**Hand-over after the visit to a tunnel and culvert inspection contractor**

They inspect road culverts, tunnels and mine workings, and build and repair their own field equipment. They want a four-wheeled inspection robot with a tilting camera in its nose and a lidar mapping module on top. They need twelve a year, to our drawings, and must be able to repair them with hand tools and catalogue spares.

**Where it works**
- Wet, gritty floors with loose stones up to 70 mm high, which must pass under it.
- Openings 600 mm wide and 700 mm high. It must turn round in a gallery 1.0 m wide.
- Wet concrete ramps of 25 degrees; 0.8 m/s on the flat.
- Hull to IP67. The mapping module only sees jets and drips.

**What it carries**
- 5 kg on the deck, mapping module included.
- Their lidar: 85 mm across, 24 V, 16 W, four M3 threads on a 56 mm circle. It must record walls and roof in one pass.
- Their action camera, on its usual finger mount with an M5 screw.
- A nose camera that looks 45 degrees up and down.

**Power**
- Two hours' work at an average of 150 W, from a 25.6 V lithium iron phosphate pack.
- Recharged within eight hours by the 29.2 V, 3 A chargers in their vans.

**Handling**
- At most 50 kg. Two people carry it over rubble; allow a 3 g jerk.
- The mapping module lifts off by hand. Allow a pull of 215 N at one side.
- It gets winched out backwards with 500 N, wheels locked.
- The lidar will touch a low roof; allow 150 N.
- An emergency stop on the machine. It also stops if the tether link is lost.

**Money:** works cost of US$9,000 each, without the lidar.

**Our side:** a general job shop with machining, sheet work, welding and printing, and regular suppliers for castings, mouldings, forgings, extrusions, finishing and electronics.

## Design

## What the gallery and the ramp ask

My first estimate was 40 kg ready to run. The pieces add up to about 45 kg (441 N) with the mapping module, and I size everything for that; the other 2 kg of deck load come out of the margins.

- **Ramp:** 441 × sin 25° + 40 N rolling = 226 N, or 226 / 4 × 0.158 = 9 N m a wheel on average.
- **Turning on the spot:** the tyres scrub sideways. At a friction of 0.8, each wheel needs up to 88 N, or 14 N m.
- **Carrying:** 441 × 3 / 2 = 660 N on each of two grips.
- **Landing on two wheels at 3 g:** 660 N on each.

## Turning round in one metre

| Choice | Option | Result |
|---|---|---|
| Steering | Steered front wheels, 35° lock, same wheelbase | sweeps a 2 m circle; loses |
| | **Two sides at different speeds** | sweeps at most 888 mm |
| Wheels | 200 mm solid | the same hull clears 24 mm; loses |
| | **316 mm pneumatic, 4.10/3.50-6** | clears 82 mm under the screw heads |
| Drive | Motors in line with the axles | 2 × 173 mm in a hull 280 mm wide inside; loses |
| | One motor a side | 31 N m at the gearhead, rated for 30; loses |
| | **Four motors, each with a chain** | fits |
| Hull | Welded box | seal faces need machining after welding, and damage needs a welder; loses |
| | **Bolted bars and plates** | each plate can be unscrewed and replaced |

The wheelbase is 412 mm and the track 414 mm. A longer wheelbase would scrub harder. There is no suspension; the tyres run at 1 bar and give a little.

## Four motors that pass each other

Each gearmotor is 52 mm across and lies 28 mm above or below its axle. Opposite motors are therefore 56 mm apart between centres and pass with 4 mm to spare.

- **Speed:** 94 rpm × 15 / 25 = 56 rpm, or 0.93 m/s.
- **Torque:** the driver limits each wheel to 13 N m continuously and 26 N m at peak. At peak the gearhead gives 26 × 15 / 25 = 16 N m, against 30.
- **Chain 06B-1:** 26 N m / 38 mm = 684 N, a thirteenth of its 8.9 kN breaking load. It pulls 13 mm from the gearhead's face; the gearhead is rated for 900 N at 12 mm.
- **Bearings:** the axle has two 6005 bearings of its own, 27 mm apart. The 660 N landing puts 660 × 58 / 27 = 1.4 kN on the outer one, and the chain's peak puts 684 × 66 / 27 = 1.7 kN on the inner, both well inside the static rating of about 6.5 kN.

To hold the robot on the ramp without power, each spring-applied brake needs 7.4 × 15 / 25 / 53 = 0.08 N m at its motor; the order must name that torque.

## Keeping water out of a bolted box

- **Frame:** 20 mm square bars. Every thread in them is blind, so no screw into the frame opens a leak path.
- **Fixed seams** are bedded in sealant. The deck and hatch lie on 3 mm closed-cell foam, which metal stops let down to 2 mm.
- **Axles:** a lip seal runs on a hardened sleeve that slides off for renewal. A grease-packed ring keeps grit from the lip.
- **Squareness:** pins in the bars enter the end plates, one of each pair in a round hole and the other in a slot that allows 0.5 mm of pitch error either way.
- **Towing:** the eye sits 43 mm below the upper cross bar's screws. 500 N bends the rear plate with 500 × 43 × 107 / 150 = 15 N m. A strip 100 mm wide and 4.76 mm thick keeps 80 mm beside the eye's and the switch's holes, so it sees about 50 MPa.

## Seeing: nose camera and lidar

The camera tilts inside a fixed, clamped dome, so its moving shaft needs no seal. The moving parts weigh about 40 g and need under 0.01 N m; the micro servo gives 0.12 N m continuously.

An upright lidar would scan a horizontal band. I lay it on its side, so that it scans wall, roof and wall as the robot drives. Its axis is 96 mm above the tower's roof. The roof's edge hides about 41° either side of straight down, so the floor beneath is not mapped.

The tower stands on an aluminium base that leads the mapping computer's heat into the deck. Four screws and one plug release it. Printed plastic creeps under a clamped screw, so the screws that hold the tower, its housing and the pedestal bear on metal sleeves.

## Twelve a year, no tooling

A US$12,000 mould spread over 36 housings in three years would add US$333 to each. So nothing is moulded or cast for this robot.

| Pieces | Material | Process and what it asks |
|---|---|---|
| Rails, cross bars, posts | 6061 | sawn, drilled, tapped |
| Hull plates, hatch, corner, motor and lamp plates, dome ring, tower base, lidar backplate | 6061 | laser-cut flat; pin holes and countersinks machined afterwards |
| Camera bracket, trays | 5052 | laser-cut; bracket and battery tray bent, at about one thickness inside radius |
| Axle housings, dirt rings, spacers, pillars, lamp bodies | 6061 | turned; some milling |
| Axles, hub washers, flanged sleeves | stainless 303 | turned; axle seats ground |
| Wear sleeves | stainless 420 | turned, hardened, ground |
| Camera tub, cradle and foot | PA12 | powder-printed; no supports in their pockets |
| Plinth, housing | PETG | filament-printed; brass inserts |
| Lidar pedestal | ASA | filament-printed solid |
| Gaskets, battery pad | EPDM, foam | laser-cut |
| Lamp windows | acrylic | cut from sheet |
| Control board | FR4 | etched, populated |

**Bought:** complete wheels, gearmotors, chains, sprockets, bearings, seals, dome, servo, grips (1,500 N each), battery, drivers, computers, switchgear and sockets.

## Power, stop line and leads

The pack holds 25.6 × 15 = 384 Wh, which gives 2.5 hours at 150 W. At 3 A it fills in about five hours.

The stop button's two contacts are in series. They feed the contactor coil, the driver enables and the brakes, so either contact stops the robot. When the link drops, the controller must cut the current to the contactor and the brake coils; that watchdog isn't in the model yet. The tether can release the brakes for towing, and the stop button still closes them.

Motor leads run over the motors to the driver on the far side plate, which also cools it. Clips hold the thin leads too short to reach a chain. The deck socket's leads lie in a loop that lets the deck rise 75 mm.

## Building and opening it

1. Build each side on the bench with its axles, motors and chains. Set the chains by sliding the motor plates.
2. Build the front and rear plates with their fittings and cross bars.
3. Screw both sides to the floor, a turn loose, and fit the computer tray. Set the ends on the pins, then tighten.
4. Fit battery, control board and leads, then deck, grips and hatch. Leak-test through the vent port.
5. Fit wheels, tower and action camera.

The hatch gives access to the fuses and battery plugs.

## Check against the brief

| Target | Verdict |
|---|---|
| 600 wide, 700 high | met: 509 and 630 mm |
| Turn in 1.0 m | met: 888 mm at most |
| Stones of 70 mm | met: 82 mm |
| 50 kg | about 45 kg by adding up the pieces; to be weighed |
| 25° ramp | torque met in total: 226 N of push against 4 × 13 / 0.158 = 329 N; grip on wet concrete to be tested |
| 0.8 m/s | met: 0.93 m/s |
| Two hours; charge in eight | met: 2.5 and about 5 hours |
| 5 kg on deck | met, with the tower at about 3 kg: 50 N × 240 / 4 = 3 N m on a 100 mm strip, 8 of 240 MPa |
| Walls and roof in one pass | met in a 1.0 m gallery, down to 586 − 500 × 96 / 84 = 15 mm; in a 600 mm opening the lowest 240 mm of wall are missed: ask the buyer whether they count; if so, a second, lower scanner is needed |
| Their lidar | four M3 holes on 56 mm fit; its feed is the bare pack, up to 29.2 V: ask whether it takes that; if not, it needs a 24 V converter |
| Camera ±45° | met: the lens swings at 34 mm, inside the dome's 45 mm |
| Action camera | met: 3.3 mm gaps for its 3 mm fingers, M5 screw |
| Hull IP67; module jets and drips | to be tested |
| Carrying at 3 g | grips met: 660 of 1,500 N |
| Towing 500 N | met: rear plate about 50 of 240 MPa, eye rated 140 kg |
| Handle 215 N, lidar 150 N | printed parts to be tested |
| Emergency stop; lost link | button provided, watchdog still to be written; both to be tested |
| US$9,000 | not costed, to be priced before release; served by no tooling, catalogue drives and one design for all four wheel drives |
| Hand tools, catalogue spares | in part: bearings need a puller; plates, turned parts, prints and control board are made to drawing, so a spares kit must be agreed |

**Limits and open points**
- The wheels can push with 329 N continuously, more than the lidar's 150 N. This stays open: it needs a guard ahead of the lidar, or a push limit that can be lifted for the ramp's 226 N. Until then the driver must stop at first contact.
- Spot turns can exceed the continuous torque, so they are for seconds only.
- Removing the battery means taking off the action camera's bracket, the deck with its tower, and the board tray.
- The main fuse stays live when the robot is off. Pull the battery's plus plug before lifting its cover.

design.py (build123d, millimetres) builds the pieces and their assembly, and ends with product, the parts list, where each made piece names the folder of its shop programs. Its other words: bodies: what moves as one, the first standing still; joins: how the copies of a body hold; joints: a tree, each at 0 in the pose drawn; couples: gears, screws, belts and cables; rolls: how it runs on the floor; cables: drawn only; order: each copy with the way it comes from, and how far; show: about six seconds of the product at work; along: threaded on before the wire is fixed; carries: the load of its use; yearly: how many are made in a year; spec: the ratings, loads, sizes and flows of such a product; drives: what moves each axis; tools: tool points with their payload. Part 1 of 4:

FILE: design.py
"""Four-wheeled, skid-steered inspection robot with a dome camera and a lidar mapping tower. It drives toward -y; +x is its left side."""

import math

from build123d import *


# ---------------------------------------------------------------- stock and standards
THICK, PLATE, SHEET, TRAY = 6.35, 4.76, 3.04, 1.9  # sheet gauges
GASKET, SQUEEZED = 1.5, 1.25  # EPDM sheet, free and fitted
FOAM_T, FOAM_FITTED = 3, 2  # closed-cell foam under deck, hatch, plinth and housing, free and fitted
STOP_D, STOP_BORE = 8, 5.3  # spacers that take an M5 screw's force off foam and plastic
PITCH = {2: 0.4, 2.5: 0.45, 3: 0.5, 4: 0.7, 5: 0.8, 6: 1, 8: 1.25}
CLEAR = {2: 2.4, 2.5: 2.9, 3: 3.4, 4: 4.5, 5: 5.5, 6: 6.6}
BUTTON_HEAD = {3: (5.7, 1.65, 2), 4: (7.6, 2.2, 2.5), 5: (9.5, 2.75, 3), 6: (10.5, 3.3, 4)}  # ISO 7380: across, high, key
CAP_HEAD = {2: (3.8, 2, 1.5), 2.5: (4.5, 2.5, 2), 4: (7, 4, 3), 5: (8.5, 5, 4)}  # ISO 4762
SINK_D = {3: 6.72, 4: 8.96, 5: 11.2}  # heads of ISO 10642
INSERT_L = 8  # brass heat-set inserts, 1 mm over their thread
INSERT_HEAD_D, INSERT_HEAD_T = {4: 7, 5: 8}, 1  # those that a sleeve bears on have a head
BLIND_NUT_SEAT, BLIND_NUT_D, BLIND_NUT_L, BLIND_NUT_IN, BLIND_NUT_THREAD = 7, 9, 10, 4, 11  # closed M5 press-in nuts
NUT_FLANGE_D, NUT_FLANGE_T, NUT_RING = 15, 2.5, (9.5, 1.5)  # an O-ring lies in their flange
SOCKET_RING, SWITCH_RING = (17, 1.5), (24, 1.5)  # and under each socket, switch and vent
FACE_GROOVE_W, FACE_GROOVE_H = 2, 1.2  # squeezes these rings by a fifth
BONDED_SEAL_ID, BONDED_SEAL_OD, BONDED_SEAL_T, BONDED_SEAL_WEB, BONDED_SEAL_LIP = 8.7, 14, 1, 10.61, 0.15  # under the towing eye

# ---------------------------------------------------------------- hull
HULL_L = 580  # the rear mirrors the front
HULL_Z = 172.5  # middle of the hull above the floor
BAR, BAR_X, BAR_Z = 20, 130, 75  # square bar, and the middles of the four rails from the hull's middle
INNER_W, INNER_H, INNER_L = 2 * BAR_X + BAR, 2 * BAR_Z + BAR, HULL_L - 2 * PLATE
HULL_W, END_H = INNER_W + 2 * PLATE, 178
SEAM = 0.2  # whatever lies between two bars or plates is this much short at each end, and the sealant fills it
CROSS_L, POST_L, SKIN_L, END_BAR_Y = INNER_W - 2 * (BAR + SEAM), INNER_H - 2 * (BAR + SEAM), INNER_L - 2 * SEAM, (INNER_L - BAR) / 2
FLOOR_Z, DECK_Z = HULL_Z - INNER_H / 2, HULL_Z + INNER_H / 2 + FOAM_FITTED  # top of the floor, underside of the deck
DECK_TOP = DECK_Z + PLATE
FRAME_THREAD = 13  # blind M5 in the bars
SEAM_PITCH, LID_PITCH = 88, 102  # screws along the rails
GRIP_PITCH, GRIP_H, GRIP_W, GRIP_BAR, GRIP_FOOT = 120, 38, 18, 9, 8  # a carrying grip on each upper rail, between the tyres
LID_Y = sorted(s * (GRIP_PITCH / 2 + k * LID_PITCH) for s in (-1, 1) for k in range(3))
SIDE_Y = [(k + 0.5) * SEAM_PITCH for k in range(-3, 3)]
CROSS_LID_X, CROSS_MID_X, POST_SIDE_Z = 58, 25, 15
CORNER_PITCH, CORNER_LEG = 20, 60
CORNER_HOLES = [(-k * CORNER_PITCH, 0) for k in (1, 2)] + [(0, -k * CORNER_PITCH) for k in (1, 2)]
CORNERS = [Location((x * BAR_X, y * BAR_Z, 0), 90 * k) for k, (x, y) in enumerate([(1, 1), (-1, 1), (-1, -1), (1, -1)])]
DOWEL_D, DOWEL_L, DOWEL_IN = 4, 20, 9
DOWEL_SEAT, DOWEL_SLIP, DOWEL_HOLE = 3.97, 4.07, 5  # pressed in the bars, sliding in the end plates, free in the corner plates
DOWEL_TRAVEL, DOWEL_LEAD = 1, 0.4  # of a pin along its slot; lead-in on the end plates' inner face
CROSS_DOWEL_X, CROSS_DOWEL_L, CROSS_DOWEL_IN = BAR_X - 1.5 * CORNER_PITCH, 12, 7.5  # under the corner plates
RAIL_LID_HOLES = [(x, y) for x in (-BAR_X, BAR_X) for y in LID_Y]
CROSS_LID_HOLES = [(x, y) for x in (-CROSS_LID_X, CROSS_LID_X) for y in (-END_BAR_Y, END_BAR_Y)]
SIDE_HOLES = [(x, y) for x in SIDE_Y for y in (-BAR_Z, BAR_Z)] + [(x, y) for x in (-END_BAR_Y, END_BAR_Y) for y in (-POST_SIDE_Z, POST_SIDE_Z)]
BRACKET_HOLES = [(x, BAR_Z) for x in (-CROSS_MID_X, CROSS_MID_X)]
REAR_MID_HOLES = [(x, y) for x in (-CROSS_MID_X, CROSS_MID_X) for y in (-BAR_Z, BAR_Z)]
GRIP_HOLES = [(x, y) for x, y in RAIL_LID_HOLES if abs(y) == GRIP_PITCH / 2]
HATCH_Y, HATCH_OPENING, HATCH_FLANGE, HATCH_EDGE = 30, (160, 120), 18, 7  # over the fuses and the plugs
HATCH_STOP_D = 10  # the hatch's stops bridge the holes of the deck's nuts
HATCH_SIZE = [side + 2 * HATCH_FLANGE for side in HATCH_OPENING]
HATCH_HOLES = [(s * (HATCH_SIZE[0] / 2 - HATCH_EDGE), t * (HATCH_SIZE[1] / 2 - HATCH_EDGE)) for s in (-1, 0, 1) for t in (-1, 0, 1) if s or t]

# ---------------------------------------------------------------- wheels, bought complete
WHEELBASE, TYRE_R = 412, 158
TREAD_ROWS, TREAD_DEPTH, TREAD_GAP, TREAD_STEP, BLOCK_PITCH, CHEVRON, SHOULDER_RIBS, CROWN_R = 54, 4, 3.6, 2.4, 21, 4.5, 81, 75
DIMPLE_D, DIMPLE_DEPTH, MOULD_SEAM_W, MOULD_SEAM_DEPTH = 2.5, 2, 0.8, 0.5
RIM_R, RIM_HALF, RIM_T, DISC_R, RIM_BEND = 90, 34, 2, 61, 3
BEAD_R, BEAD_FROM, BEAD_TO = 76.2, 11.5, 27  # bead seat of a 6 inch tyre
RIM_BOLTS, RIM_PCD = 5, 96
VALVE_ANGLE, VALVE_R, VALVE_HOLE = -36, 68, 11.5  # for a TR13 stem
VALVE_LEAN = math.degrees(math.atan2(BEAD_FROM, BEAD_R - DISC_R))  # square to the rim's shoulder
HUB_L, HUB_D, HUB_NOSE, HUB_MOUTH = 58, 43, 38, 31
HUB_MID, HUB_STEP, HUB_BORE_L, HUB_SCREW_Z = 11, 30, 33, 23  # from the hub's inner end
HUB_SEAM, HUB_BEAD, HUB_BEAD_L = 0.8, 0.6, 5  # a seam at the disc, and a bead round the mouth

# ---------------------------------------------------------------- wheel drives; z runs outward from the side plate's outer face
BEARING_BORE, BEARING_D, BEARING_W, BEARING_RACE = 25, 47, 12, 32  # 6005-2RS
BEARING_Z, BEARING_SEAT, JOURNAL_D = (-2, 25), BEARING_D + 0.01, BEARING_BORE + 0.01  # seats H7 and k5
CLIP_GROOVE, CLIP_SLOT, CLIP_T = 49.5, 1.85, 1.75  # DIN 472 for a 47 bore
CLIP_Z = BEARING_Z[0] - 0.2  # end play, so that the bearings are never pinched
SEAL_BORE, SEAL_D, SEAL_W = 28, 40, 7  # DIN 3760 A 28 x 40 x 7
SLEEVE_NOSE, SLEEVE_LEAD = 25.3, 20  # lead-in for the seal's lip: smallest diameter, degrees
SLEEVE_RING, SLEEVE_RECESS_D, SLEEVE_RECESS_L = (22, 1.5), 24.3, 2  # O-ring between sleeve and axle
SPIGOT_D, SPIGOT_L, FLANGE_D, FLANGE_T, BARREL_D, NOSE_D, NOSE_Z, HOUSING_L = 55, 7.5, 86, 14, 56, 48, 41, 47
HOUSING_PCD, HOUSING_THREAD = 68, 9
FLANGE_RING, RING_GROOVE_W, RING_GROOVE_H = (76, 2), 2.7, 1.5  # O-ring: bore, cord
SEAT_D, COLLAR_D, PLAY = 22, 30, 0.02
AXLE_IN, SPROCKET_STOP, SLEEVE_STOP, RING_STOP, AXLE_OUT = -38, -10, 38, 48, 83
KEY_W, KEY_L, KEY_SUNK, KEY_HUB, KEY_Z = 6, 20, 3.5, 2.8, (-24, 69)  # DIN 6885 A 6 x 6 x 20
END_SCREW, END_THREAD, END_WASHER_D, END_WASHER_BORE, END_WASHER_T = 6, 14, 30, 6.4, 6
DIRT_D, DIRT_T, DIRT_LIP, DIRT_BORE = 55, 3, 5, 49
HUB_Z = RING_STOP + DIRT_T
WHEEL_Z = HUB_Z + HUB_MID  # the wheel's middle plane
CHAIN_PITCH, CHAIN_LINKS, WHEEL_TEETH, MOTOR_TEETH = 9.525, 40, 25, 15  # ISO 606 06B-1, which breaks at 8.9 kN
ROLLER_D, ROLLER_W, CHAIN_PIN_D, CHAIN_PIN_L, LINK_H = 6.35, 5.72, 3.28, 13.5, 8.26
LINK_PLATES = (3.56, 1.4), (4.84, 1.05)  # inner and outer: middle and thickness
WHEEL_PR, MOTOR_PR = (CHAIN_PITCH / 2 / math.sin(math.pi / n) for n in (WHEEL_TEETH, MOTOR_TEETH))
CHAIN_C = 94.03  # centre distance that 40 links give
CHAIN_LEAN = math.degrees(math.asin((WHEEL_PR - MOTOR_PR) / CHAIN_C))
CHAIN_RUN = CHAIN_C * math.cos(math.radians(CHAIN_LEAN)) / CHAIN_PITCH  # in links
TOOTH_W, TOOTH_UP, SET_SCREW, SET_SCREW_L, SET_SCREW_Z = 5.3, 2, 5, 6, 12.5
WHEEL_SPROCKET_HUB, MOTOR_SPROCKET_HUB, MOTOR_SPROCKET_L = 40, 30, 25
CHAIN_Z = AXLE_IN + TOOTH_W / 2  # the hubs point outward, so that the chain pulls close to the gearhead's bearing
MOTOR_DROP = 28  # each motor lies this far above or below its axle, and so passes its opposite number
CHAIN_ANGLE = -math.degrees(math.asin(MOTOR_DROP / CHAIN_C))
MOTOR_AT = (CHAIN_C * math.cos(math.radians(CHAIN_ANGLE)), -MOTOR_DROP)
MOTOR_D, GEARHEAD_L, MOTOR_L, BRAKE_L = 52, 65, 80, 28
MOTOR_PILOT, MOTOR_PCD, MOTOR_SHAFT, MOTOR_SHAFT_L, MOTOR_KEY, MOTOR_KEY_UP = 26, 40, 12, 35, 4, 1.5
MOTOR_SOCKETS = [(12, -153), (9, -166)]  # power and brake, encoder: diameter and place from the gearhead's face
MOTOR_SOCKET_R, MOTOR_SEAT = 34, MOTOR_PILOT + 0.05
SPACER_D, SPACER_L, SPACER_THREAD = 14, 39, 14
SPACERS = [(128, -36), (126, 0), (50, -15)]  # from the axle; the last stands inside the chain's loop
TENSION_TRAVEL, MOTOR_PLATE_EAR, MOTOR_PLATE_R = 5, 12, 30
MOTOR_PLATE_Z = -PLATE - SPACER_L - PLATE
DRIVER_L, DRIVER_H, DRIVER_BASE, DRIVER_T, DRIVER_Y, DRIVER_PLUGS = 120, 78, 4, 24, -21, 8
DRIVER_HOLES = [(x, y) for x in (-54, 54) for y in (-30, 30)]
DRIVER_POWER, DRIVER_SIGNAL = (10, (-36, -8, 8, 36)), (19, (-26, 0, 26))  # rows of terminals: height off the wall, places
CABLE_CLIP_Y, CABLE_CLIP_SIZE, CABLE_CLIP_WALL = 100, (22, 20, 14), 1.5
STATIONS = [Location((s * WHEELBASE / 2, TYRE_R - HULL_Z, 0), 90 + 90 * s) for s in (-1, 1)]  # the two drives on a side plate

# ---------------------------------------------------------------- dome, camera and lamps
DOME_OPENING, DOME_R, DOME_WALL, DOME_SUNK, DOME_FLANGE_D, DOME_PCD = 100, 48, 2.5, 13, 120, 110
DOME_SCREWS, TUB_SCREWS, TUB_BORE = 6, 4, 90
TUB_WALL, TUB_DEPTH, TUB_FLANGE, TILT_BACK = 2.5, 52, 3, 9  # the tilt axis lies TILT_BACK behind the tub's mouth
SERVO_L, SERVO_W, SERVO_AXIS, SERVO_UP, SERVO_DOWN, SERVO_COLLAR = 23, 12, 6, 7, 16, 4
SERVO_EAR_L, SERVO_EAR_T, SERVO_EAR_HOLES = 33, 2.5, (-19.5, 8.5)
SERVO_X, CHEEK_T, SERVO_LEAD_X = 31, 7, 38  # underside of the servo's ears from the middle
HORN_L, HORN_W, HORN_T, HORN_GAP = 15, 6, 2.5, 0.5  # one arm, pointing back
CRADLE_W, CRADLE_GAP, CRADLE_H, CRADLE_BACK, CRADLE_WALL = 39, 25, 30, 11, 3
CAMERA_W, CAMERA_H, CAMERA_L, LENS_D, LENS_L, CAMERA_SCREW_Y = 24, 32, 22, 24, 21, 9
PIVOT_D, PIVOT_L, PIVOT_SEAT = 4, 16, 4.2
LAMP_X, LAMP_D, LAMP_L, LAMP_PCD, LAMP_WINDOW_T = 82, 38, 14.5, 31, 3
LAMP_FOOT_D, LAMP_FOOT_T, LAMP_RECESS, LAMP_FLOOR, LED_T = 44, 4, 22, 4, 1.6
LAMP_PORT, LAMP_SPIGOT_D, LAMP_SPIGOT_L = 12, 11.9, 10  # the body's spigot reaches through the front plate
LAMP_GROOVE_D, LAMP_GROOVE_Z, LAMP_GROOVE_W = 9.6, -6, 2
LAMP_RINGS, LAMP_RING_H = ((22, 1.5), (9.5, 1.5)), 1.2  # O-rings under the window and round the spigot
LAMP_LEAD, LAMP_CORE, GROMMET_D, GROMMET_L, GROMMET_HOLE, GROMMET_TOP = 3, 0.8, 5, 10, 5.1, -1
WIRE_WAY_W, WIRE_WAY_H, WIRE_WAY_R = 3.2, 2.5, 9.2  # leads the two cores under the LED's star to a notch in its edge
LAMP_SCREW_Y = (44, -33)
LOZENGE = [(0, 62), (24, 32), (24, -16), (11, -24), (11, -42)]  # right half of the lamp plate, from the lamp's axis
LOZENGE_SEAL = [(0, 65), (26.5, 33), (26.5, -16), (11, -24), (11, -42)]

# ---------------------------------------------------------------- action camera
BRACKET_W, BRACKET_LOW, BRACKET_TOP, BRACKET_BACK, BRACKET_BEND = 80, 49.5, 94.5, 32, 3.2  # heights from the hull's middle
BRACKET_WINDOW = 6.3  # passes the head of the top dome screw
FOOT_BACK, FOOT_W, FOOT_L, FOOT_T, FOOT_FINGER_T = 16, 42, 26, 3, 2.9
FOOT_HOLES = [(x, y) for x in (-16, 16) for y in (-9, 9)]
FINGER_T, FINGER_PITCH, FINGER_R, FINGER_Z = 3, 6.2, 7, 12  # the usual action camera mount, for an M5 screw
ACTION_W, ACTION_H, ACTION_T, ACTION_Z, ACTION_FRAME = 62, 45, 25, 33.5, 1.5

# ---------------------------------------------------------------- tower
TOWER_Y, TOWER_W, PLINTH_H, HOUSING_H, TOWER_WALL, ROOF = -167, 168, 71, 152, 4, 5
NOTCH_FROM, NOTCH_IN, NOTCH_R = 57, 65, 10  # corners are notched so that a driver reaches the screws below
HANDLE_Y, HANDLE_T, HANDLE_OUT, HANDLE_KNEE, HANDLE_BAR, HANDLE_RIB, HANDLE_SILL = 28, 12, 126, 82, 11, 5, 5
HANDLE_ROUND, BAND_OUT, BAND_H = 4, 0.6, 4  # a low band runs round the housing's foot
TOWER_HOLES = [(x, y) for x in (-73, 73) for y in (-73, 73)]
HANDLE_HOLES = [(x, y) for x in (-120, 120) for y in (-HANDLE_Y, HANDLE_Y)]
TOWER_GRIP, TOWER_WELL, HANDLE_GRIP, HANDLE_WELL, LIP_T, LIP_H, PRINT_PLAY = 65, 16, 11, 9, 2, 4, 0.5
HANDLE_SLEEVE_BORE, HANDLE_SLEEVE_D, HANDLE_FLANGE_D, HANDLE_FLANGE_T = 4.2, 6, 8.5, 1.5  # flanged sleeves round the handle screws
ROOF_SLEEVE_BORE, ROOF_SLEEVE_D, ROOF_FLANGE_D, ROOF_FLANGE_T = 5.2, 8, 18, 2  # and round the pedestal screws
SLEEVE_GLUE, SLEEVE_EDGE = 0.3, 0.2  # room for the epoxy, on the diameter; lead-in
TOWER_KEY_W = 8  # a rib inside the housing's front wall lets it on one way only
REBATE_H, REBATE_RIM = FOAM_FITTED, 1.2  # for the foam gaskets above and below the plinth
DECK_SOCKET_AT = (-45, -65)  # between tower and hatch, well inboard of the chains
TOWER_SOCKET_Z, ROOF_SOCKET_Y, PLUG_EXIT, PLUG_TAIL = 23, 32, 26, 18
TOWER_TRAY_Z, TOWER_TRAY_SIZE = 62, (152, 76)
TOWER_TRAY_HOLES = [(x, y) for x in (-71, 71) for y in (-30, 30)]
MAPPER_Y, MAPPER_SIZE, MAPPER_PORT_Z = -12, (110, 90, 45), 20
MAPPER_HOLES = [(x, y) for x in (-45, 45) for y in (-35, 35)]
INTERFACE_Y, INTERFACE_SIZE, INTERFACE_EAR, INTERFACE_PORTS, INTERFACE_PORT_Z = -12, (80, 50, 24), 46, (-28, 0, 28), 14
IMU_Y, IMU_SIZE, IMU_EAR, IMU_BOSS = -42, (30, 30, 14), 21, 6
EAR_T = 2
LIDAR_Y, LIDAR_Z = 43, 96  # the lidar's mounting face and axis, from the middle of the roof
LIDAR_R, LIDAR_BASE_R, LIDAR_WINDOW_R, LIDAR_ROOM = 42, 44, 40, 36
LIDAR_FOOT, LIDAR_BASE, LIDAR_WINDOW, LIDAR_CAP, LIDAR_FINS, LIDAR_RIBS, LIDAR_PCD = 8, 27, 30, 16, 36, 24, 56
LIDAR_PLUG_Z, LIDAR_PLUG_R, LIDAR_TAIL_Z = 17, 50, 5  # its angled plug, on the right side
BACKPLATE_R, TONGUE_W, TONGUE_Z = 43, 20, 15
TONGUE_HOLES = [(0, -LIDAR_Z + z) for z in (26, 44)]
PEDESTAL_W, PEDESTAL_FRONT, PEDESTAL_REAR, PEDESTAL_LOW, PEDESTAL_RISE, PEDESTAL_CHEEK = 30, -21, 59, 43, 50, 60
PEDESTAL_SCREW_Y, GUSSET_FOOT, GUSSET_TOP, GUSSET_LAND = (-6, 48), (33, 47), 59, 1.5  # a gusset rises to the backplate, clear of the lidar's flange

# ---------------------------------------------------------------- battery, boards and rear fittings
BATTERY_SIZE, BATTERY_PLUG_X, BATTERY_PLUG_Y, BATTERY_PLUG_H = (160, 130, 90), -66, (54, 42), 14  # plus, minus
TRAY_SIZE, TRAY_LIP, TRAY_BEND = (164, 156), 20, 2
PILLAR_D, PILLAR_THREAD, PAD_SIZE, PAD_FITTED, PAD_Y = 12, 13, (100, 40, 5), 3.4, -20
PILLAR_L = BATTERY_SIZE[2] + PAD_FITTED
PILLARS = [(x, y) for x in (-60, 60) for y in (-72, 72)]
TRAY_Z = FLOOR_Z + TRAY + PILLAR_L
TRAY_TOP = TRAY_Z + SHEET
BOARD_SIZE, BOARD_T, BOARD_Y, STANDOFF_L, STANDOFF_D, STANDOFF_AF = (160, 80), 1.6, -22, 10, 4.2, 5.5
BOARD_HOLES = [(x, y) for x in (-75, 0, 75) for y in (-35, 35)]  # the middle pair takes the push of the plugs
BOARD_Z = TRAY_Z + STANDOFF_L
BOARD_PLUGS = {"right lamp": (-56, -33), "leak": (-38, -33), "servo": (-20, -33), "tower": (14, -33), "left lamp": (56, -33),
               "stop": (-60, 32), "network": (-44, 32), "release": (-31, 32), "computer": (-14, 32), "coil": (9, 32), "supply": (28, 32), "drive": (54, 32),
               "charge": (73, 14), "pack": (26, 11), "left driver": (74, -10), "right driver": (-74, -10)}
HEAVY_PIN, PACK_PIN = 3.6, 2.5  # the pins of an XT60 and of an XT30 plug, from its middle
STOP_PAIR = 3.75  # each outer pair of ways of the stop button's five-way XH plug, from its middle
P_CLIP_W, P_CLIP_T, P_CLIP_BEND, P_CLIP_GAP, P_CLIP_HOLE, P_CLIP_SCREW, P_CLIP_END = 10, 1.2, 1, 0.2, 4.4, 8, 13  # screw and end from the loop's inside
LOOP_CLIP_D, LOOP_CLIP_AT, CLIP_TAB = 7, (18, -68), (16, 13)  # it ties the deck socket's two leads to a tab of the board tray
LOOP_SCREW_AT = (LOOP_CLIP_AT[0], LOOP_CLIP_AT[1] - LOOP_CLIP_D / 2 - P_CLIP_SCREW)
HARNESS_CLIP_D, HARNESS_STANDOFF_L = (7, 10), (30, 60)  # front, rear: two raised clips keep the leads from the hull's ends out of the chains
HARNESS_X, HARNESS_AF, HARNESS_THREAD = -5, 7, 10  # their standoffs, each on a tab of the board tray
HARNESS_HOLES = [(HARNESS_X, s * LOOP_SCREW_AT[1]) for s in (1, -1)]
DECK_CLIP_AT = (-25, 160)  # holds the stop button's leads under the deck
PROBE_AT, PROBE_SIZE = (-60, -200), (16, 10, 5)  # on the floor
FUSE_AT, FUSE_SIZE, FUSE_STUDS = (-10, 64), (64, 20, 14), (-18, 18)
BUS_AT, BUS_SIZE, BUS_STUDS = (-14, 42), (60, 16, 12), (-21, -7, 7, 21)
CONTACTOR_AT, CONTACTOR_SIZE, CONTACTOR_STUDS = (48, 42), (46, 36, 24), (-11, 11)
STUD_H, STUD_D, STUD_NUT_R, UNIT_SCREW_X, COIL_PLUG_H = 10, 5, 4.6, 15, 7
COVER_W, COVER_WALL, COVER_GRIP, COVER_PINCH, COVER_NOTCH, LUG_Z = 14, 1.5, 3, 0.08, 6.5, 3  # each unit's studs lie under a cover of its own
FUSE_LUGS = {"battery": (0, 90), "switch": (1, 90), "charger": (1, 0)}  # the stud of each lead, and the angle at which it leaves the cover
BUS_LUGS = {"right driver": (0, 270), "battery": (1, 270), "board": (2, 270), "left driver": (3, 270)}
CONTACTOR_LUGS = {"switch": (0, 90), "supply": (0, 180), "left driver": (1, 0), "right driver": (1, 270), "precharge": (1, 90)}
BAY_Y, BAY_SIZE, BAY_HOLES = 215, (180, 96), [(x, y) for x in (-30, 30) for y in (-42, 42)]
BAY_Z = FLOOR_Z + STANDOFF_L
MODULE_SIZE, MODULE_X, MODULE_Y, MODULE_PORT_H = (50, 76, 24), (60, 0, -60), 8, 5  # computer, network switch, tether interface
COMPUTER_PORTS, SWITCH_PORTS, TETHER_PORTS = [(0, -24), (-13, 0), (13, 0)], [(13, -24), (-13, -24), (-13, 0), (13, 0)], [(0, -24), (0, 12)]
SWITCH_HOLE, SOCKET_HOLE, EYE_HOLE, SWITCH_DEPTH, SOCKET_DEPTH = 22.3, 16.3, 8.3, 48, 22
MAIN_AT, EYE_AT, TETHER_AT, CHARGE_AT, VENT_AT = (-50, 32), (0, 32), (60, -12), (-25, -12), (-70, -12)  # seen from behind
STOP_AT = (0, 240)  # on top of the deck

UP = (Align.CENTER, Align.CENTER, Align.MIN)
DOWN = (Align.CENTER, Align.CENTER, Align.MAX)
FLIP = Rot(180, 0, 0)


# ================================================================ shared features
def at(origin, up, x=None):
    """The place whose z axis points along up."""
    return Plane(origin, x_dir=x, z_dir=up).location


def circle_of(diameter, count, first=0):
    turns = [math.radians(first + 360 * k / count) for k in range(count)]
    return [(diameter / 2 * math.cos(t), diameter / 2 * math.sin(t)) for t in turns]


def moved(place, points):
    return [tuple((place * Pos(*p)).position)[:2] for p in points]


def holes(diameter, points):
    """Round holes in the sketch at hand."""
    with Locations(*points):
        Circle(diameter / 2, mode=Mode.SUBTRACT)


def bore(diameter, depth):
    """A blind hole below each of the places at hand."""
    Cylinder(diameter / 2, depth, align=DOWN, mode=Mode.SUBTRACT)


def tapped(size, depth):
    """A blind thread, drilled three pitches deeper."""
    bore(size, depth)
    bore(size - PITCH[size], depth + 3 * PITCH[size])


def half_section(points):
    """Points (radius, z), to be revolved about z."""
    with BuildSketch(Plane.XZ) as section:
        Polygon(*points, align=None)
    return section.sketch


END_HOLES = [p for corner in CORNERS for p in moved(corner, CORNER_HOLES)]
END_BAR_HOLES, END_POST_HOLES = ([(x, y) for x, y in END_HOLES if (abs(y) > BAR_Z - 1) == in_bar] for in_bar in (True, False))
# Each side and each cross bar has one pin in a round hole, and the other in a slot that points at it. The slots are listed by their angle.
DOWEL_ROUNDS = [(-BAR_X, BAR_Z), (-CROSS_DOWEL_X, BAR_Z), (-CROSS_DOWEL_X, -BAR_Z), (BAR_X, BAR_Z)]
DOWEL_SLOTS = {0: [(CROSS_DOWEL_X, BAR_Z), (CROSS_DOWEL_X, -BAR_Z)], 90: [(BAR_X, -BAR_Z), (-BAR_X, -BAR_Z)]}
END_DOWELS = DOWEL_ROUNDS + DOWEL_SLOTS[0] + DOWEL_SLOTS[90]
DOME_HOLES, TUB_HOLES, LAMP_HOLES = circle_of(DOME_PCD, DOME_SCREWS, 90), circle_of(DOME_PCD, TUB_SCREWS, 45), circle_of(LAMP_PCD, 4, 45)
HOUSING_HOLES, MOTOR_HOLES, LIDAR_HOLES = circle_of(HOUSING_PCD, 4, 45), circle_of(MOTOR_PCD, 4, 45), circle_of(LIDAR_PCD, 4, 45)
RIM_HOLES = circle_of(RIM_PCD, RIM_BOLTS)
LAMP_NUTS, LAMP_PORTS = [(x, y) for x in (-LAMP_X, LAMP_X) for y in LAMP_SCREW_Y], [(-LAMP_X, 0), (LAMP_X, 0)]
DRIVER_TAPS = moved(Pos(0, DRIVER_Y), DRIVER_HOLES)
DECK_NUTS = moved(Pos(0, TOWER_Y), TOWER_HOLES) + moved(Pos(0, HATCH_Y), HATCH_HOLES)
MAPPER_SCREWS, INTERFACE_HOLES = moved(Pos(0, MAPPER_Y), MAPPER_HOLES), [(-INTERFACE_EAR, INTERFACE_Y), (INTERFACE_EAR, INTERFACE_Y)]
BAY_STANDOFFS, BOARD_STANDOFFS = moved(Pos(0, BAY_Y), BAY_HOLES), moved(Pos(0, BOARD_Y), BOARD_HOLES)
UNIT_HOLES = [(x + s * UNIT_SCREW_X, y) for x, y in (FUSE_AT, BUS_AT, CONTACTOR_AT) for s in (-1, 1)]
MODULE_HOLES = [(x, MODULE_Y + s * 2 * UNIT_SCREW_X) for x in MODULE_X for s in (-1, 1)]

# The bars lie along z; their +x face takes a wall, their +y face another. Holes as (place, way out).
RAIL_TAPS = [((BAR / 2, 0, z), (1, 0, 0)) for z in SIDE_Y] + [((0, BAR / 2, z), (0, 1, 0)) for z in LID_Y]
RAIL_DOWELS = [((0, 0, s * INNER_L / 2), (0, 0, s)) for s in (-1, 1)]
CROSS_TAPS = ([((BAR / 2, 0, s * z), (1, 0, 0)) for s in (-1, 1) for z in (CROSS_MID_X, BAR_X - 2 * CORNER_PITCH, BAR_X - CORNER_PITCH)]
              + [((0, BAR / 2, s * CROSS_LID_X), (0, 1, 0)) for s in (-1, 1)])
CROSS_DOWELS = [((BAR / 2, 0, s * CROSS_DOWEL_X), (1, 0, 0)) for s in (-1, 1)]
POST_TAPS = ([((BAR / 2, 0, s * (BAR_Z - k * CORNER_PITCH)), (1, 0, 0)) for s in (-1, 1) for k in (1, 2)]
             + [((0, BAR / 2, s * POST_SIDE_Z), (0, 1, 0)) for s in (-1, 1)])


# ================================================================ hull
def frame_bar(length, taps, dowels=()):
    """Square bar whose holes are all blind, so that no screw leaks"""
    with BuildPart() as bar:
        Box(BAR, BAR, length)
        with Locations(*[at(*hole) for hole in taps]):
            tapped(5, FRAME_THREAD)
        for hole in dowels:
            with Locations(at(*hole)):
                bore(DOWEL_SEAT, DOWEL_IN + 2)
    return bar.part


def make_rail():
    return frame_bar(INNER_L, RAIL_TAPS, RAIL_DOWELS)


def make_cross_bar():
    return frame_bar(CROSS_L, CROSS_TAPS, CROSS_DOWELS)


def make_post():
    return frame_bar(POST_L, POST_TAPS)


def make_side_plate():
    """The same on both sides; bedded on the bars in sealant"""
    with BuildPart() as plate:
        with BuildSketch():
            Rectangle(SKIN_L, INNER_H)
            holes(CLEAR[5], SIDE_HOLES)
            holes(4, DRIVER_TAPS)
            for station in STATIONS:
                holes(SPIGOT_D + 0.3, moved(station, [(0, 0)]))
                holes(CLEAR[5], moved(station, HOUSING_HOLES))
                holes(CLEAR[6], moved(station, SPACERS))
        extrude(amount=PLATE)
    return plate.part


def make_floor():
    """Bedded on the bars in sealant"""
    with BuildPart() as floor:
        with BuildSketch():
            Rectangle(HULL_W, SKIN_L)
            holes(CLEAR[5], RAIL_LID_HOLES + CROSS_LID_HOLES + PILLARS)
            holes(CLEAR[3], BAY_STANDOFFS)
        extrude(amount=SHEET)
    return floor.part


def make_deck():
    """With the hatch, the tower's socket and the stop button"""
    with BuildPart() as deck:
        with BuildSketch():
            Rectangle(HULL_W, SKIN_L - 2 * SEAM)
            holes(CLEAR[5], RAIL_LID_HOLES)
            holes(BLIND_NUT_SEAT, DECK_NUTS)
            holes(SOCKET_HOLE, [DECK_SOCKET_AT])
            holes(SWITCH_HOLE, [STOP_AT])
            with Locations((0, HATCH_Y)):
                RectangleRounded(*HATCH_OPENING, 8, mode=Mode.SUBTRACT)
        extrude(amount=PLATE)
        with Locations(*[(x, y, PLATE) for x, y in CROSS_LID_HOLES]):
            CounterSinkHole(CLEAR[5] / 2, SINK_D[5] / 2, counter_sink_angle=90)
    return deck.part


def make_deck_gasket():
    """One frame of foam, thick enough to follow the joints between the bars; its holes hold the stops"""
    with BuildPart() as gasket:
        with BuildSketch():
            Rectangle(HULL_W, INNER_L)
            RectangleRounded(INNER_W - 2 * BAR, INNER_L - 2 * BAR, 1, mode=Mode.SUBTRACT)
            holes(STOP_D, RAIL_LID_HOLES + CROSS_LID_HOLES)
        extrude(amount=FOAM_T)
    return gasket.part


def make_hatch():
    with BuildPart() as cover:
        with BuildSketch():
            RectangleRounded(*HATCH_SIZE, HATCH_EDGE)
            holes(CLEAR[5], HATCH_HOLES)
        extrude(amount=SHEET)
    return cover.part


def make_hatch_gasket():
    with BuildPart() as gasket:
        with BuildSketch():
            RectangleRounded(*HATCH_SIZE, HATCH_EDGE)
            RectangleRounded(*HATCH_OPENING, 8, mode=Mode.SUBTRACT)
            holes(HATCH_STOP_D, HATCH_HOLES)
        extrude(amount=FOAM_T)
    return gasket.part


def make_grip():
    """Bridge handle along y, screwed from above."""
    with BuildPart() as grip:
        with BuildSketch(Plane.YZ) as side:
            Rectangle(GRIP_PITCH + GRIP_W, GRIP_H, align=(Align.CENTER, Align.MIN))
            fillet(side.vertices().group_by(Axis.Y)[-1], GRIP_W + GRIP_BAR)
            RectangleRounded(GRIP_PITCH - GRIP_W, 2 * (GRIP_H - GRIP_BAR), 12, mode=Mode.SUBTRACT)
        extrude(amount=GRIP_W / 2, both=True)
        fillet([e for e in grip.edges() if abs(e.center().X) > 1 and e.center().Z > 1], 3.5)
        with Locations(*[(0, s * GRIP_PITCH / 2, GRIP_H) for s in (-1, 1)]):
            CounterBoreHole(CLEAR[5] / 2, 5, GRIP_H - GRIP_FOOT)
    return grip.part


def end_outline():
    RectangleRounded(HULL_W, END_H, 2)
    holes(CLEAR[5], END_HOLES)


def dowel_holes(plate):
    """The dowels set the upper rails and cross bars level with each other, and square the hull. The slots take up the error of each pair's pitch"""
    with BuildSketch() as openings:
        with Locations(*DOWEL_ROUNDS):
            Circle(DOWEL_SLIP / 2)
        for angle, places in DOWEL_SLOTS.items():
            with Locations(*places):
                SlotCenterToCenter(DOWEL_TRAVEL, DOWEL_SLIP, rotation=angle)
    extrude(openings.sketch, amount=PLATE, mode=Mode.SUBTRACT)
    chamfer(plate.edges(Select.LAST).group_by(Axis.Z)[0], DOWEL_LEAD)


def make_front_plate():
    with BuildPart() as plate:
        with BuildSketch():
            end_outline()
            Circle(DOME_OPENING / 2, mode=Mode.SUBTRACT)
            holes(CLEAR[3], DOME_HOLES)
            holes(CLEAR[5], BRACKET_HOLES)
            holes(BLIND_NUT_SEAT, LAMP_NUTS)
        extrude(amount=PLATE)
        dowel_holes(plate)
        with Locations(*[(x, y, PLATE) for x, y in LAMP_PORTS]):
            CounterSinkHole(LAMP_PORT / 2, LAMP_PORT / 2 + 0.5, counter_sink_angle=90)  # the lamps' O-rings seal here
    return plate.part


def make_rear_plate():
    """With the main switch, sockets, vent and towing eye"""
    with BuildPart() as plate:
        with BuildSketch():
            end_outline()
            holes(CLEAR[5], REAR_MID_HOLES)
            holes(SWITCH_HOLE, [MAIN_AT])
            holes(SOCKET_HOLE, [TETHER_AT, CHARGE_AT, VENT_AT])
            holes(EYE_HOLE, [EYE_AT])
        extrude(amount=PLATE)
        dowel_holes(plate)
    return plate.part


def make_corner_plate():
    """Ties rail, post and cross bar together through the end plate. The origin is its dowel."""
    near, far = BAR / 2, BAR / 2 - CORNER_LEG
    with BuildPart() as plate:
        with BuildSketch() as outline:
            Polygon((near, near), (far, near), (far, -near), (-near, far), (near, far), align=None)
            fillet(outline.vertices(), 1.5)
            holes(CLEAR[5], CORNER_HOLES)
            holes(DOWEL_HOLE, [(0, 0)])
        extrude(amount=THICK)
    return plate.part


# ================================================================ wheels
RIM_LINE = [(HUB_D / 2, 0), (DISC_R, 0), (BEAD_R, BEAD_FROM), (BEAD_R, BEAD_TO), (RIM_R - 2.5, BEAD_TO), (RIM_R, RIM_HALF - 0.5)]  # the tyre's side of the sheet
VALVE = Rot(0, 0, VALVE_ANGLE) * Pos(VALVE_R, 0, (VALVE_R - DISC_R) * math.tan(math.radians(VALVE_LEAN))) * Rot(0, -VALVE_LEAN, 0)


def rim_section():
    """Disc, shoulder, bead seat and flange, in one thickness; x is the radius."""
    with BuildSketch() as section:
        with BuildLine():
            FilletPolyline(*RIM_LINE, radius=[RIM_BEND + RIM_T, RIM_BEND + RIM_T, RIM_BEND, RIM_BEND + RIM_T])
            offset(amount=RIM_T, side=Side.LEFT)
        make_face()
    return section.sketch


def rim_half(valve):
    with BuildPart() as rim:
        revolve(Plane.XZ * rim_section(), Axis.Z)
        with Locations(*RIM_HOLES):
            Hole(CLEAR[6] / 2, 2 * RIM_T)
        if valve:
            with Locations(VALVE):
                Hole(VALVE_HOLE / 2, 2 * RIM_T)
    return rim.part


def make_outer_rim():
    return rim_half(valve=True)


def make_inner_rim():
    return rim_half(valve=False)


HUB_OUTSIDE = [(HUB_NOSE / 2, 0), (HUB_NOSE / 2, HUB_MID - RIM_T - 2.5), (HUB_D / 2, HUB_MID - RIM_T), (HUB_D / 2, HUB_MID + RIM_T),
               (HUB_D / 2 - HUB_SEAM, HUB_MID + RIM_T + HUB_SEAM), (HUB_D / 2, HUB_MID + RIM_T + 2 * HUB_SEAM), (HUB_D / 2, HUB_STEP - 1), (HUB_NOSE / 2, HUB_STEP + 1.5),
               (HUB_NOSE / 2, HUB_L - HUB_BEAD_L - 1), (HUB_NOSE / 2 + HUB_BEAD, HUB_L - HUB_BEAD_L), (HUB_NOSE / 2 + HUB_BEAD, HUB_L - 1), (HUB_NOSE / 2 - 1, HUB_L)]
HUB_INSIDE = [(HUB_MOUTH / 2 + 0.5, HUB_L), (HUB_MOUTH / 2, HUB_L - 0.5), (HUB_MOUTH / 2, HUB_BORE_L), (SEAT_D / 2, HUB_BORE_L), (SEAT_D / 2, 0.8), (SEAT_D / 2 + 0.8, 0)]


def make_hub():
    with BuildPart() as hub:
        revolve(half_section(HUB_OUTSIDE + HUB_INSIDE), Axis.Z)
        Box(SEAT_D / 2 + KEY_HUB, KEY_W, HUB_BORE_L, align=(Align.MIN, Align.CENTER, Align.MIN), mode=Mode.SUBTRACT)  # keyway
        with Locations(at((HUB_D / 2, 0, HUB_SCREW_Z), (1, 0, 0))):
            bore(6, HUB_D / 2 - SEAT_D / 2)
    return hub.part


TYRE_AIR = [(BEAD_R + 0.3, 18.8), (87, 18.8), (96, 29), (114, 40), (129, 38.5), (141, 28), (148.5, 10)]  # the room inside


def air_section(less):
    with BuildSketch(Plane.XZ) as section:
        Polygon(*[(r, -z) for r, z in TYRE_AIR], *TYRE_AIR[::-1], align=None)
        offset(amount=-less, kind=Kind.INTERSECTION)
    return section.sketch


def tread_block(long, wide, point, dimple=False, seam=None):
    """A chevron that points along x; its top lies on z = 0. The mould's seam crosses it at y = seam."""
    with BuildPart() as block:
        with BuildSketch():
            Polygon((long + point, 0), (long - point, wide), (-long - point, wide), (-long + point, 0), (-long - point, -wide), (long - point, -wide), align=None)
        extrude(amount=-TREAD_DEPTH - 2)
        if dimple:
            with Locations((point, 0)):
                bore(DIMPLE_D, DIMPLE_DEPTH)
        if seam:
            with Locations((0, seam)):
                Box(2 * (long + point), MOULD_SEAM_W, MOULD_SEAM_DEPTH, align=DOWN, mode=Mode.SUBTRACT)
    return block.part


def make_tyre():
    """Turf tyre 4.10/3.50-6: rows of chevron blocks that step left and right in turn, and narrow ribs on the shoulders."""
    long, wide = (2 * math.pi * TYRE_R / TREAD_ROWS - TREAD_GAP) / 2, (BLOCK_PITCH - TREAD_GAP) / 2
    crown = Pos(TYRE_R - 0.55 - CROWN_R, 0, 0)
    block, rib = tread_block(long, wide, CHEVRON / 2, dimple=True), tread_block(2.4, 5.5, 0.2)
    rows = []
    for step in (-TREAD_STEP, TREAD_STEP):
        middle = tread_block(long, wide, CHEVRON / 2, dimple=True, seam=-step)
        row = [crown * Rot(0, -math.degrees((k * BLOCK_PITCH + step) / CROWN_R), 0) * at((CROWN_R, 0, 0), (1, 0, 0), (0, 1, 0)) * (block if k else middle) for k in (-1, 0, 1)]
        row += [at((146.8, 0, s * 36.3), (1, 0, s * 0.9), (0, 1, 0)) * Pos(0, step / 2) * tread_block(long - 0.5, 6.5 - s * step / 2, 1.5) for s in (-1, 1)]
        rows.append(row)
    flanks = [at((133.5, 0, s * 45.6), (0.4, 0, s), (0, 1, 0)) for s in (-1, 1)]
    with BuildPart() as tyre:
        with BuildSketch(Plane.XZ):
            with BuildLine() as half:
                Polyline((TYRE_R - TREAD_DEPTH, 0), (153.2, 11), (150.6, 22), (145.6, 32), (138.5, 40), (127, 45))
                ThreePointArc((127, 45), (120, 46.2), (114, 46.1))
                ThreePointArc((114, 46.1), (112.6, 47), (111.4, 45.5))  # ring on the sidewall
                ThreePointArc((111.4, 45.5), (101, 41.3), (92.5, 34.5))
                FilletPolyline((92.5, 34.5), (RIM_R - 1, BEAD_TO), (BEAD_R, BEAD_TO), (BEAD_R, TYRE_AIR[0][1] + 0.1), radius=RIM_BEND)
                Polyline((BEAD_R, TYRE_AIR[0][1] + 0.1), *TYRE_AIR[1:], (TYRE_AIR[-1][0], 0))
                mirror(half.edges(), Plane.XZ)
            make_face()
        revolve(axis=Axis.Z)
        add([Rot(0, 0, 360 * k / TREAD_ROWS) * piece for k in range(TREAD_ROWS) for piece in rows[k % 2]]
            + [Rot(0, 0, 360 * (k + 0.5) / SHOULDER_RIBS) * place * rib for k in range(SHOULDER_RIBS) for place in flanks])
    return tyre.part


def make_inner_tube():
    with BuildPart() as tube:
        revolve(air_section(0.05), Axis.Z)
        revolve(half_section([(VALVE_R + 1, 0), (BEAD_R + 1, -7), (BEAD_R + 1, 7)]), Axis.Z)  # where it fills the rim's well
        revolve(air_section(1.2), Axis.Z, mode=Mode.SUBTRACT)
        with Locations(VALVE * Pos(0, 0, -7)):
            Cylinder(VALVE_HOLE / 2 - 0.1, 12, align=UP)  # rubber foot of the TR13 valve
            Cylinder(3.8, 26, align=UP)
        with Locations(VALVE * Pos(0, 0, 16)):
            Cylinder(4.4, 11, align=UP)  # its cap
    return tube.part


# ================================================================ wheel drives
BORE_END = BEARING_Z[1] + BEARING_W
HOUSING_BACK = [(SPIGOT_D / 2 - 1, -SPIGOT_L), (SPIGOT_D / 2, 1 - SPIGOT_L), (SPIGOT_D / 2, 0), (FLANGE_D / 2 - 0.5, 0), (FLANGE_D / 2, 0.5)]
HOUSING_FRONT = [(FLANGE_D / 2, FLANGE_T - 1), (FLANGE_D / 2 - 1, FLANGE_T), (BARREL_D / 2 + 2, FLANGE_T), (BARREL_D / 2, FLANGE_T + 2), (BARREL_D / 2, NOSE_Z - 1),
                 (BARREL_D / 2 - 1, NOSE_Z), (NOSE_D / 2, NOSE_Z), (NOSE_D / 2, HOUSING_L - 0.5), (NOSE_D / 2 - 0.5, HOUSING_L)]
HOUSING_BORE = [(SEAL_D / 2 + 0.4, HOUSING_L), (SEAL_D / 2, HOUSING_L - 1), (SEAL_D / 2, BORE_END), (BEARING_SEAT / 2, BORE_END), (BEARING_SEAT / 2, 1 - SPIGOT_L), (BEARING_D / 2 + 0.5, -SPIGOT_L)]
RING_GROOVE_D = FLANGE_RING[0] + FLANGE_RING[1]


def make_axle_housing():
    with BuildPart() as housing:
        revolve(half_section(HOUSING_BACK + HOUSING_FRONT + HOUSING_BORE), Axis.Z)
        with Locations((0, 0, CLIP_Z)):
            bore(CLIP_GROOVE, CLIP_SLOT)
        with BuildSketch():
            Circle((RING_GROOVE_D + RING_GROOVE_W) / 2)
            Circle((RING_GROOVE_D - RING_GROOVE_W) / 2, mode=Mode.SUBTRACT)
        extrude(amount=RING_GROOVE_H, mode=Mode.SUBTRACT)
        with Locations(*[Pos(x, y) * FLIP for x, y in HOUSING_HOLES]):
            tapped(5, HOUSING_THREAD)
    return housing.part


SEAT_R, JOURNAL_R = (SEAT_D - PLAY) / 2, JOURNAL_D / 2
AXLE_INNER = [(SEAT_R - 1, AXLE_IN), (SEAT_R, AXLE_IN + 1), (SEAT_R, SPROCKET_STOP), (JOURNAL_R - 0.4, SPROCKET_STOP), (JOURNAL_R, SPROCKET_STOP + 1),
              (JOURNAL_R, BEARING_Z[0] + BEARING_W), (COLLAR_D / 2, BEARING_Z[0] + BEARING_W)]
AXLE_OUTER = [(COLLAR_D / 2, BEARING_Z[1]), (JOURNAL_R, BEARING_Z[1]), (JOURNAL_R, SLEEVE_STOP - 1), (JOURNAL_R - 0.4, SLEEVE_STOP), (SEAT_R, SLEEVE_STOP),
              (SEAT_R, AXLE_OUT - 1), (SEAT_R - 1, AXLE_OUT)]


def make_axle():
    with BuildPart() as axle:
        revolve(half_section([(0, AXLE_IN), *AXLE_INNER, *AXLE_OUTER, (0, AXLE_OUT)]), Axis.Z)
        with BuildSketch(Plane.YZ.offset(SEAT_D / 2 - KEY_SUNK)):
            with Locations(*[(0, z) for z in KEY_Z]):
                SlotOverall(KEY_L, KEY_W, rotation=90)
        extrude(amount=KEY_W, mode=Mode.SUBTRACT)
        with Locations((0, 0, AXLE_OUT)):
            tapped(END_SCREW, END_THREAD)
    return axle.part


SLEEVE_L, SLEEVE_CONE = RING_STOP - SLEEVE_STOP, (SEAL_BORE - SLEEVE_NOSE) / 2 / math.tan(math.radians(SLEEVE_LEAD))
SLEEVE_OUTSIDE = [(SLEEVE_NOSE / 2, 0), (SEAL_BORE / 2, SLEEVE_CONE), (SEAL_BORE / 2, SLEEVE_L)]
SLEEVE_INSIDE = [(SLEEVE_RECESS_D / 2, SLEEVE_L), (SLEEVE_RECESS_D / 2, SLEEVE_L - SLEEVE_RECESS_L), (SEAT_D / 2, SLEEVE_L - SLEEVE_RECESS_L), (SEAT_D / 2, 0.3), (SEAT_D / 2 + 0.3, 0)]

def make_wear_sleeve():
    """The seal's hard, plunge-ground track. It is clamped with the hub, and slides off to be renewed."""
    with BuildPart() as sleeve:
        revolve(half_section(SLEEVE_OUTSIDE + SLEEVE_INSIDE), Axis.Z)
    return sleeve.part


DIRT_INSIDE = [(DIRT_BORE / 2, -DIRT_LIP), (DIRT_BORE / 2, 0), (SEAT_D / 2 + 0.35, 0), (SEAT_D / 2 + 0.05, 0.3), (SEAT_D / 2 + 0.05, DIRT_T)]
DIRT_OUTSIDE = [(DIRT_D / 2 - 1, DIRT_T), (DIRT_D / 2, DIRT_T - 1), (DIRT_D / 2, -DIRT_LIP)]


def make_dirt_ring():
    """Turns with the wheel and laps the housing's nose. The room under it is packed with waterproof grease, which stops grit and wets the seal's lip."""
    with BuildPart() as ring:
        revolve(half_section(DIRT_INSIDE + DIRT_OUTSIDE), Axis.Z)
    return ring.part


def make_hub_washer():
    """Thick, since it bridges the hub's bore; the end screw draws the hub against the dirt ring through it."""
    with BuildPart() as washer:
        Cylinder(END_WASHER_D / 2, END_WASHER_T, align=UP)
        chamfer(washer.edges().filter_by(GeomType.CIRCLE), 0.5)
        Hole(END_WASHER_BORE / 2, END_WASHER_T)
    return washer.part


def make_motor_plate():
    """Slides on its spacers to set the chain's slack of 2; the chain needs no preload, and comes off at its connecting link. The origin is the motor's axis."""
    ears = [(x - MOTOR_AT[0], y - MOTOR_AT[1]) for x, y in SPACERS]
    with BuildPart() as plate:
        with BuildSketch() as outline:
            Circle(MOTOR_PLATE_R)
            for start, end in [((0, 0), ear) for ear in ears] + [ears[:2]]:
                SlotCenterPoint((Vector(start) + Vector(end)) / 2, end, 2 * MOTOR_PLATE_EAR)
            fillet([v for v in outline.vertices() if abs(math.hypot(v.X, v.Y) - MOTOR_PLATE_R) < 0.01 and v.Y != 0], 5)
            with Locations(*ears):
                SlotCenterToCenter(TENSION_TRAVEL, CLEAR[6], rotation=CHAIN_ANGLE, mode=Mode.SUBTRACT)
            Circle(MOTOR_SEAT / 2, mode=Mode.SUBTRACT)
        extrude(amount=PLATE)
        with Locations(*[(x, y, PLATE) for x, y in MOTOR_HOLES]):
            CounterSinkHole(CLEAR[5] / 2, SINK_D[5] / 2, counter_sink_angle=90)
    return plate.part


def round_spacer(diameter, length, size, depth):
    with BuildPart() as spacer:
        Cylinder(diameter / 2, length, align=UP)
        chamfer(spacer.edges().filter_by(GeomType.CIRCLE), 0.5)
        with Locations(FLIP, Pos(0, 0, length)):
            tapped(size, depth)
    return spacer.part


def make_motor_spacer():
    return round_spacer(SPACER_D, SPACER_L, 6, SPACER_THREAD)


def make_gearhead():
    """The gearmotor's origin is the gearhead's face; its shaft points to +z."""
    with BuildPart() as head:
        Cylinder(MOTOR_D / 2, GEARHEAD_L, align=DOWN)
        chamfer(head.edges().filter_by(GeomType.CIRCLE), 0.5)
        Cylinder(MOTOR_PILOT / 2, 3, align=UP)
        with Locations(*MOTOR_HOLES):
            bore(5, 12)
        with Locations((0, 0, 3)):
            bore(MOTOR_SHAFT + 0.1, 23)
    return head.part


def make_drive_motor():
    with BuildPart() as motor:
        with Locations((0, 0, -GEARHEAD_L)):
            Cylinder(MOTOR_D / 2, MOTOR_L, align=DOWN)
        chamfer(motor.edges().filter_by(GeomType.CIRCLE), 1)
    return motor.part


def make_motor_brake():
    """Spring-applied brake and encoder under one cap, with a keyed socket each for power and signals."""
    with BuildPart() as cap:
        with Locations((0, 0, -GEARHEAD_L - MOTOR_L)):
            Cylinder(MOTOR_D / 2 - 1, BRAKE_L, align=DOWN)
        fillet(cap.edges().sort_by(Axis.Z)[0], 2)
        for diameter, z in MOTOR_SOCKETS:
            with Locations(at((-MOTOR_SOCKET_R, 0, z), (-1, 0, 0))):
                Cylinder(diameter / 2, 12, align=DOWN)
    return cap.part


def make_gearhead_shaft():
    with BuildPart() as shaft:
        with Locations((0, 0, MOTOR_SHAFT_L)):
            Cylinder(MOTOR_SHAFT / 2, MOTOR_SHAFT_L + 20, align=DOWN)
        chamfer(shaft.edges().sort_by(Axis.Z)[-1], 0.5)
        with BuildSketch(Plane.YZ):
            with Locations((0, MOTOR_SHAFT_L - 13)):
                SlotOverall(22, MOTOR_KEY, rotation=90)  # its key
        extrude(amount=MOTOR_SHAFT / 2 + MOTOR_KEY_UP)
    return shaft.part


def sprocket(teeth, pitch_r, hub, length, shaft, key, key_depth):
    """With a keyway and two set screws. The teeth lie about z = 0, a gap points along x, and the hub along z."""
    tip, root, end = pitch_r + TOOTH_UP, pitch_r - ROLLER_D / 2, length - TOOTH_W / 2
    with BuildPart() as wheel:
        revolve(half_section([(shaft / 2 + 0.5, -TOOTH_W / 2), (root, -TOOTH_W / 2), (tip, 1.2 - TOOTH_W / 2), (tip, TOOTH_W / 2 - 1.2), (root, TOOTH_W / 2), (hub / 2, TOOTH_W / 2),
                              (hub / 2, end), (shaft / 2 + 0.5, end), (shaft / 2, end - 0.5), (shaft / 2, 0.5 - TOOTH_W / 2)]), Axis.Z)
        with BuildSketch():
            with PolarLocations(pitch_r, teeth):
                Circle(ROLLER_D / 2 + 0.05)
                Polygon((-1.4, -2.9), (3, -4.5), (3, 4.5), (-1.4, 2.9), align=None)  # flanks
        extrude(amount=TOOTH_W / 2, both=True, mode=Mode.SUBTRACT)
        Box(shaft / 2 + key_depth, key, 2 * length, align=(Align.MIN, Align.CENTER, Align.CENTER), mode=Mode.SUBTRACT)
        with Locations(*set_screw_places(hub / 2, hub / 2)):
            bore(SET_SCREW, hub / 2 - shaft / 4)
    return wheel.part


def set_screw_places(on_key, on_shaft):
    return [at((on_key, 0, SET_SCREW_Z), (1, 0, 0)), at((0, on_shaft, SET_SCREW_Z), (0, 1, 0))]


def make_wheel_sprocket():
    return sprocket(WHEEL_TEETH, WHEEL_PR, WHEEL_SPROCKET_HUB, SPROCKET_STOP - AXLE_IN, SEAT_D, KEY_W, KEY_HUB)


def make_motor_sprocket():
    return sprocket(MOTOR_TEETH, MOTOR_PR, MOTOR_SPROCKET_HUB, MOTOR_SPROCKET_L, MOTOR_SHAFT, MOTOR_KEY, MOTOR_KEY_UP + 0.3)


def chain_pin(k):
    """The k-th pin, clockwise from the top of the wheel's sprocket."""
    wrap = MOTOR_TEETH * (0.5 - CHAIN_LEAN / 180)
    if k < CHAIN_RUN:
        return Vector(k * CHAIN_PITCH, WHEEL_PR).rotate(Axis.Z, -CHAIN_LEAN)
    if (k := k - CHAIN_RUN) < wrap:
        return Vector(CHAIN_C, 0) + Vector(0, MOTOR_PR).rotate(Axis.Z, -CHAIN_LEAN - k * 360 / MOTOR_TEETH)
    if (k := k - wrap) < CHAIN_RUN:
        return Vector((CHAIN_RUN - k) * CHAIN_PITCH, -WHEEL_PR).rotate(Axis.Z, CHAIN_LEAN)
    return Vector(0, -WHEEL_PR).rotate(Axis.Z, CHAIN_LEAN - (k - CHAIN_RUN) * 360 / WHEEL_TEETH)


def make_chain():
    pins = [chain_pin(k) for k in range(CHAIN_LINKS)]
    links = list(zip(pins, pins[1:] + pins[:1]))
    with BuildPart() as chain:
        for first, (middle, thickness) in enumerate(LINK_PLATES):
            with BuildSketch(Plane.XY.offset(middle), Plane.XY.offset(-middle)):
                for start, end in links[first::2]:
                    SlotCenterPoint((start + end) / 2, end, LINK_H)
            extrude(amount=thickness / 2, both=True)
        with Locations(*pins):
            Cylinder(ROLLER_D / 2, ROLLER_W + 0.2)
            Cylinder(CHAIN_PIN_D / 2, CHAIN_PIN_L)
    return chain.part


def ring(inside, outside, height, edge=0):
    with BuildPart() as plain:
        Cylinder(outside / 2, height, align=UP)
        Cylinder(inside / 2, height, align=UP, mode=Mode.SUBTRACT)
        if edge:
            chamfer(plain.edges().filter_by(GeomType.CIRCLE), edge)
    return plain.part


def make_bearing_inner():
    return ring(BEARING_BORE, BEARING_RACE, BEARING_W, 0.4)


def make_bearing_outer():
    return ring(BEARING_RACE + 0.4, BEARING_D, BEARING_W, 0.4)


def make_circlip():
    with BuildPart() as clip:
        with BuildSketch():
            Circle(CLIP_GROOVE / 2)
            with Locations((0, -0.9)):
                Circle(CLIP_GROOVE / 2 - 3.5, mode=Mode.SUBTRACT)
            with Locations((-6.2, -20.4), (6.2, -20.4)):
                Circle(2.9)  # lugs
                Circle(1.25, mode=Mode.SUBTRACT)
            Rectangle(7.3, CLIP_GROOVE, align=(Align.CENTER, Align.MAX), mode=Mode.SUBTRACT)
        extrude(amount=CLIP_T)
    return clip.part


def make_shaft_seal():
    """Its closed back lies on z = 0 and faces the bearings. The open, sprung side faces the water, which presses the lip on."""
    r, out = SEAL_BORE / 2, SEAL_D / 2
    with BuildPart() as seal:
        revolve(half_section([(out - 0.5, 0), (out, 0.7), (out, SEAL_W - 0.7), (out - 0.5, SEAL_W), (out - 2, SEAL_W), (out - 2, 2), (r + 2.2, 2), (r + 2.5, 6.6), (r + 1.6, 6.6),
                              (r, 5), (r + 1.4, 1.4), (r + 1.4, 0)]), Axis.Z)
    return seal.part


def make_key():
    with BuildPart() as key:
        with BuildSketch():
            SlotOverall(KEY_L, KEY_W)
        extrude(amount=KEY_W)
    return key.part


def make_motor_driver():
    """Its base plate passes the heat to the side plate; the terminals stand along its top."""
    with BuildPart() as driver:
        with BuildSketch():
            RectangleRounded(DRIVER_L, DRIVER_H, 3)
            holes(CLEAR[4], DRIVER_HOLES)
        extrude(amount=DRIVER_BASE)
        Box(DRIVER_L - 24, DRIVER_H, DRIVER_T, align=UP)
        with Locations((0, 0, DRIVER_T)):
            with GridLocations(8, 1, 11, 1):
                Box(4, DRIVER_H - 12, 3, align=DOWN, mode=Mode.SUBTRACT)
        for (height, places), size in ((DRIVER_POWER, (11, DRIVER_PLUGS, 10)), (DRIVER_SIGNAL, (12, DRIVER_PLUGS, 6))):
            with Locations(*[(x, (DRIVER_H + DRIVER_PLUGS) / 2, height) for x in places]):
                Box(*size)
    return driver.part
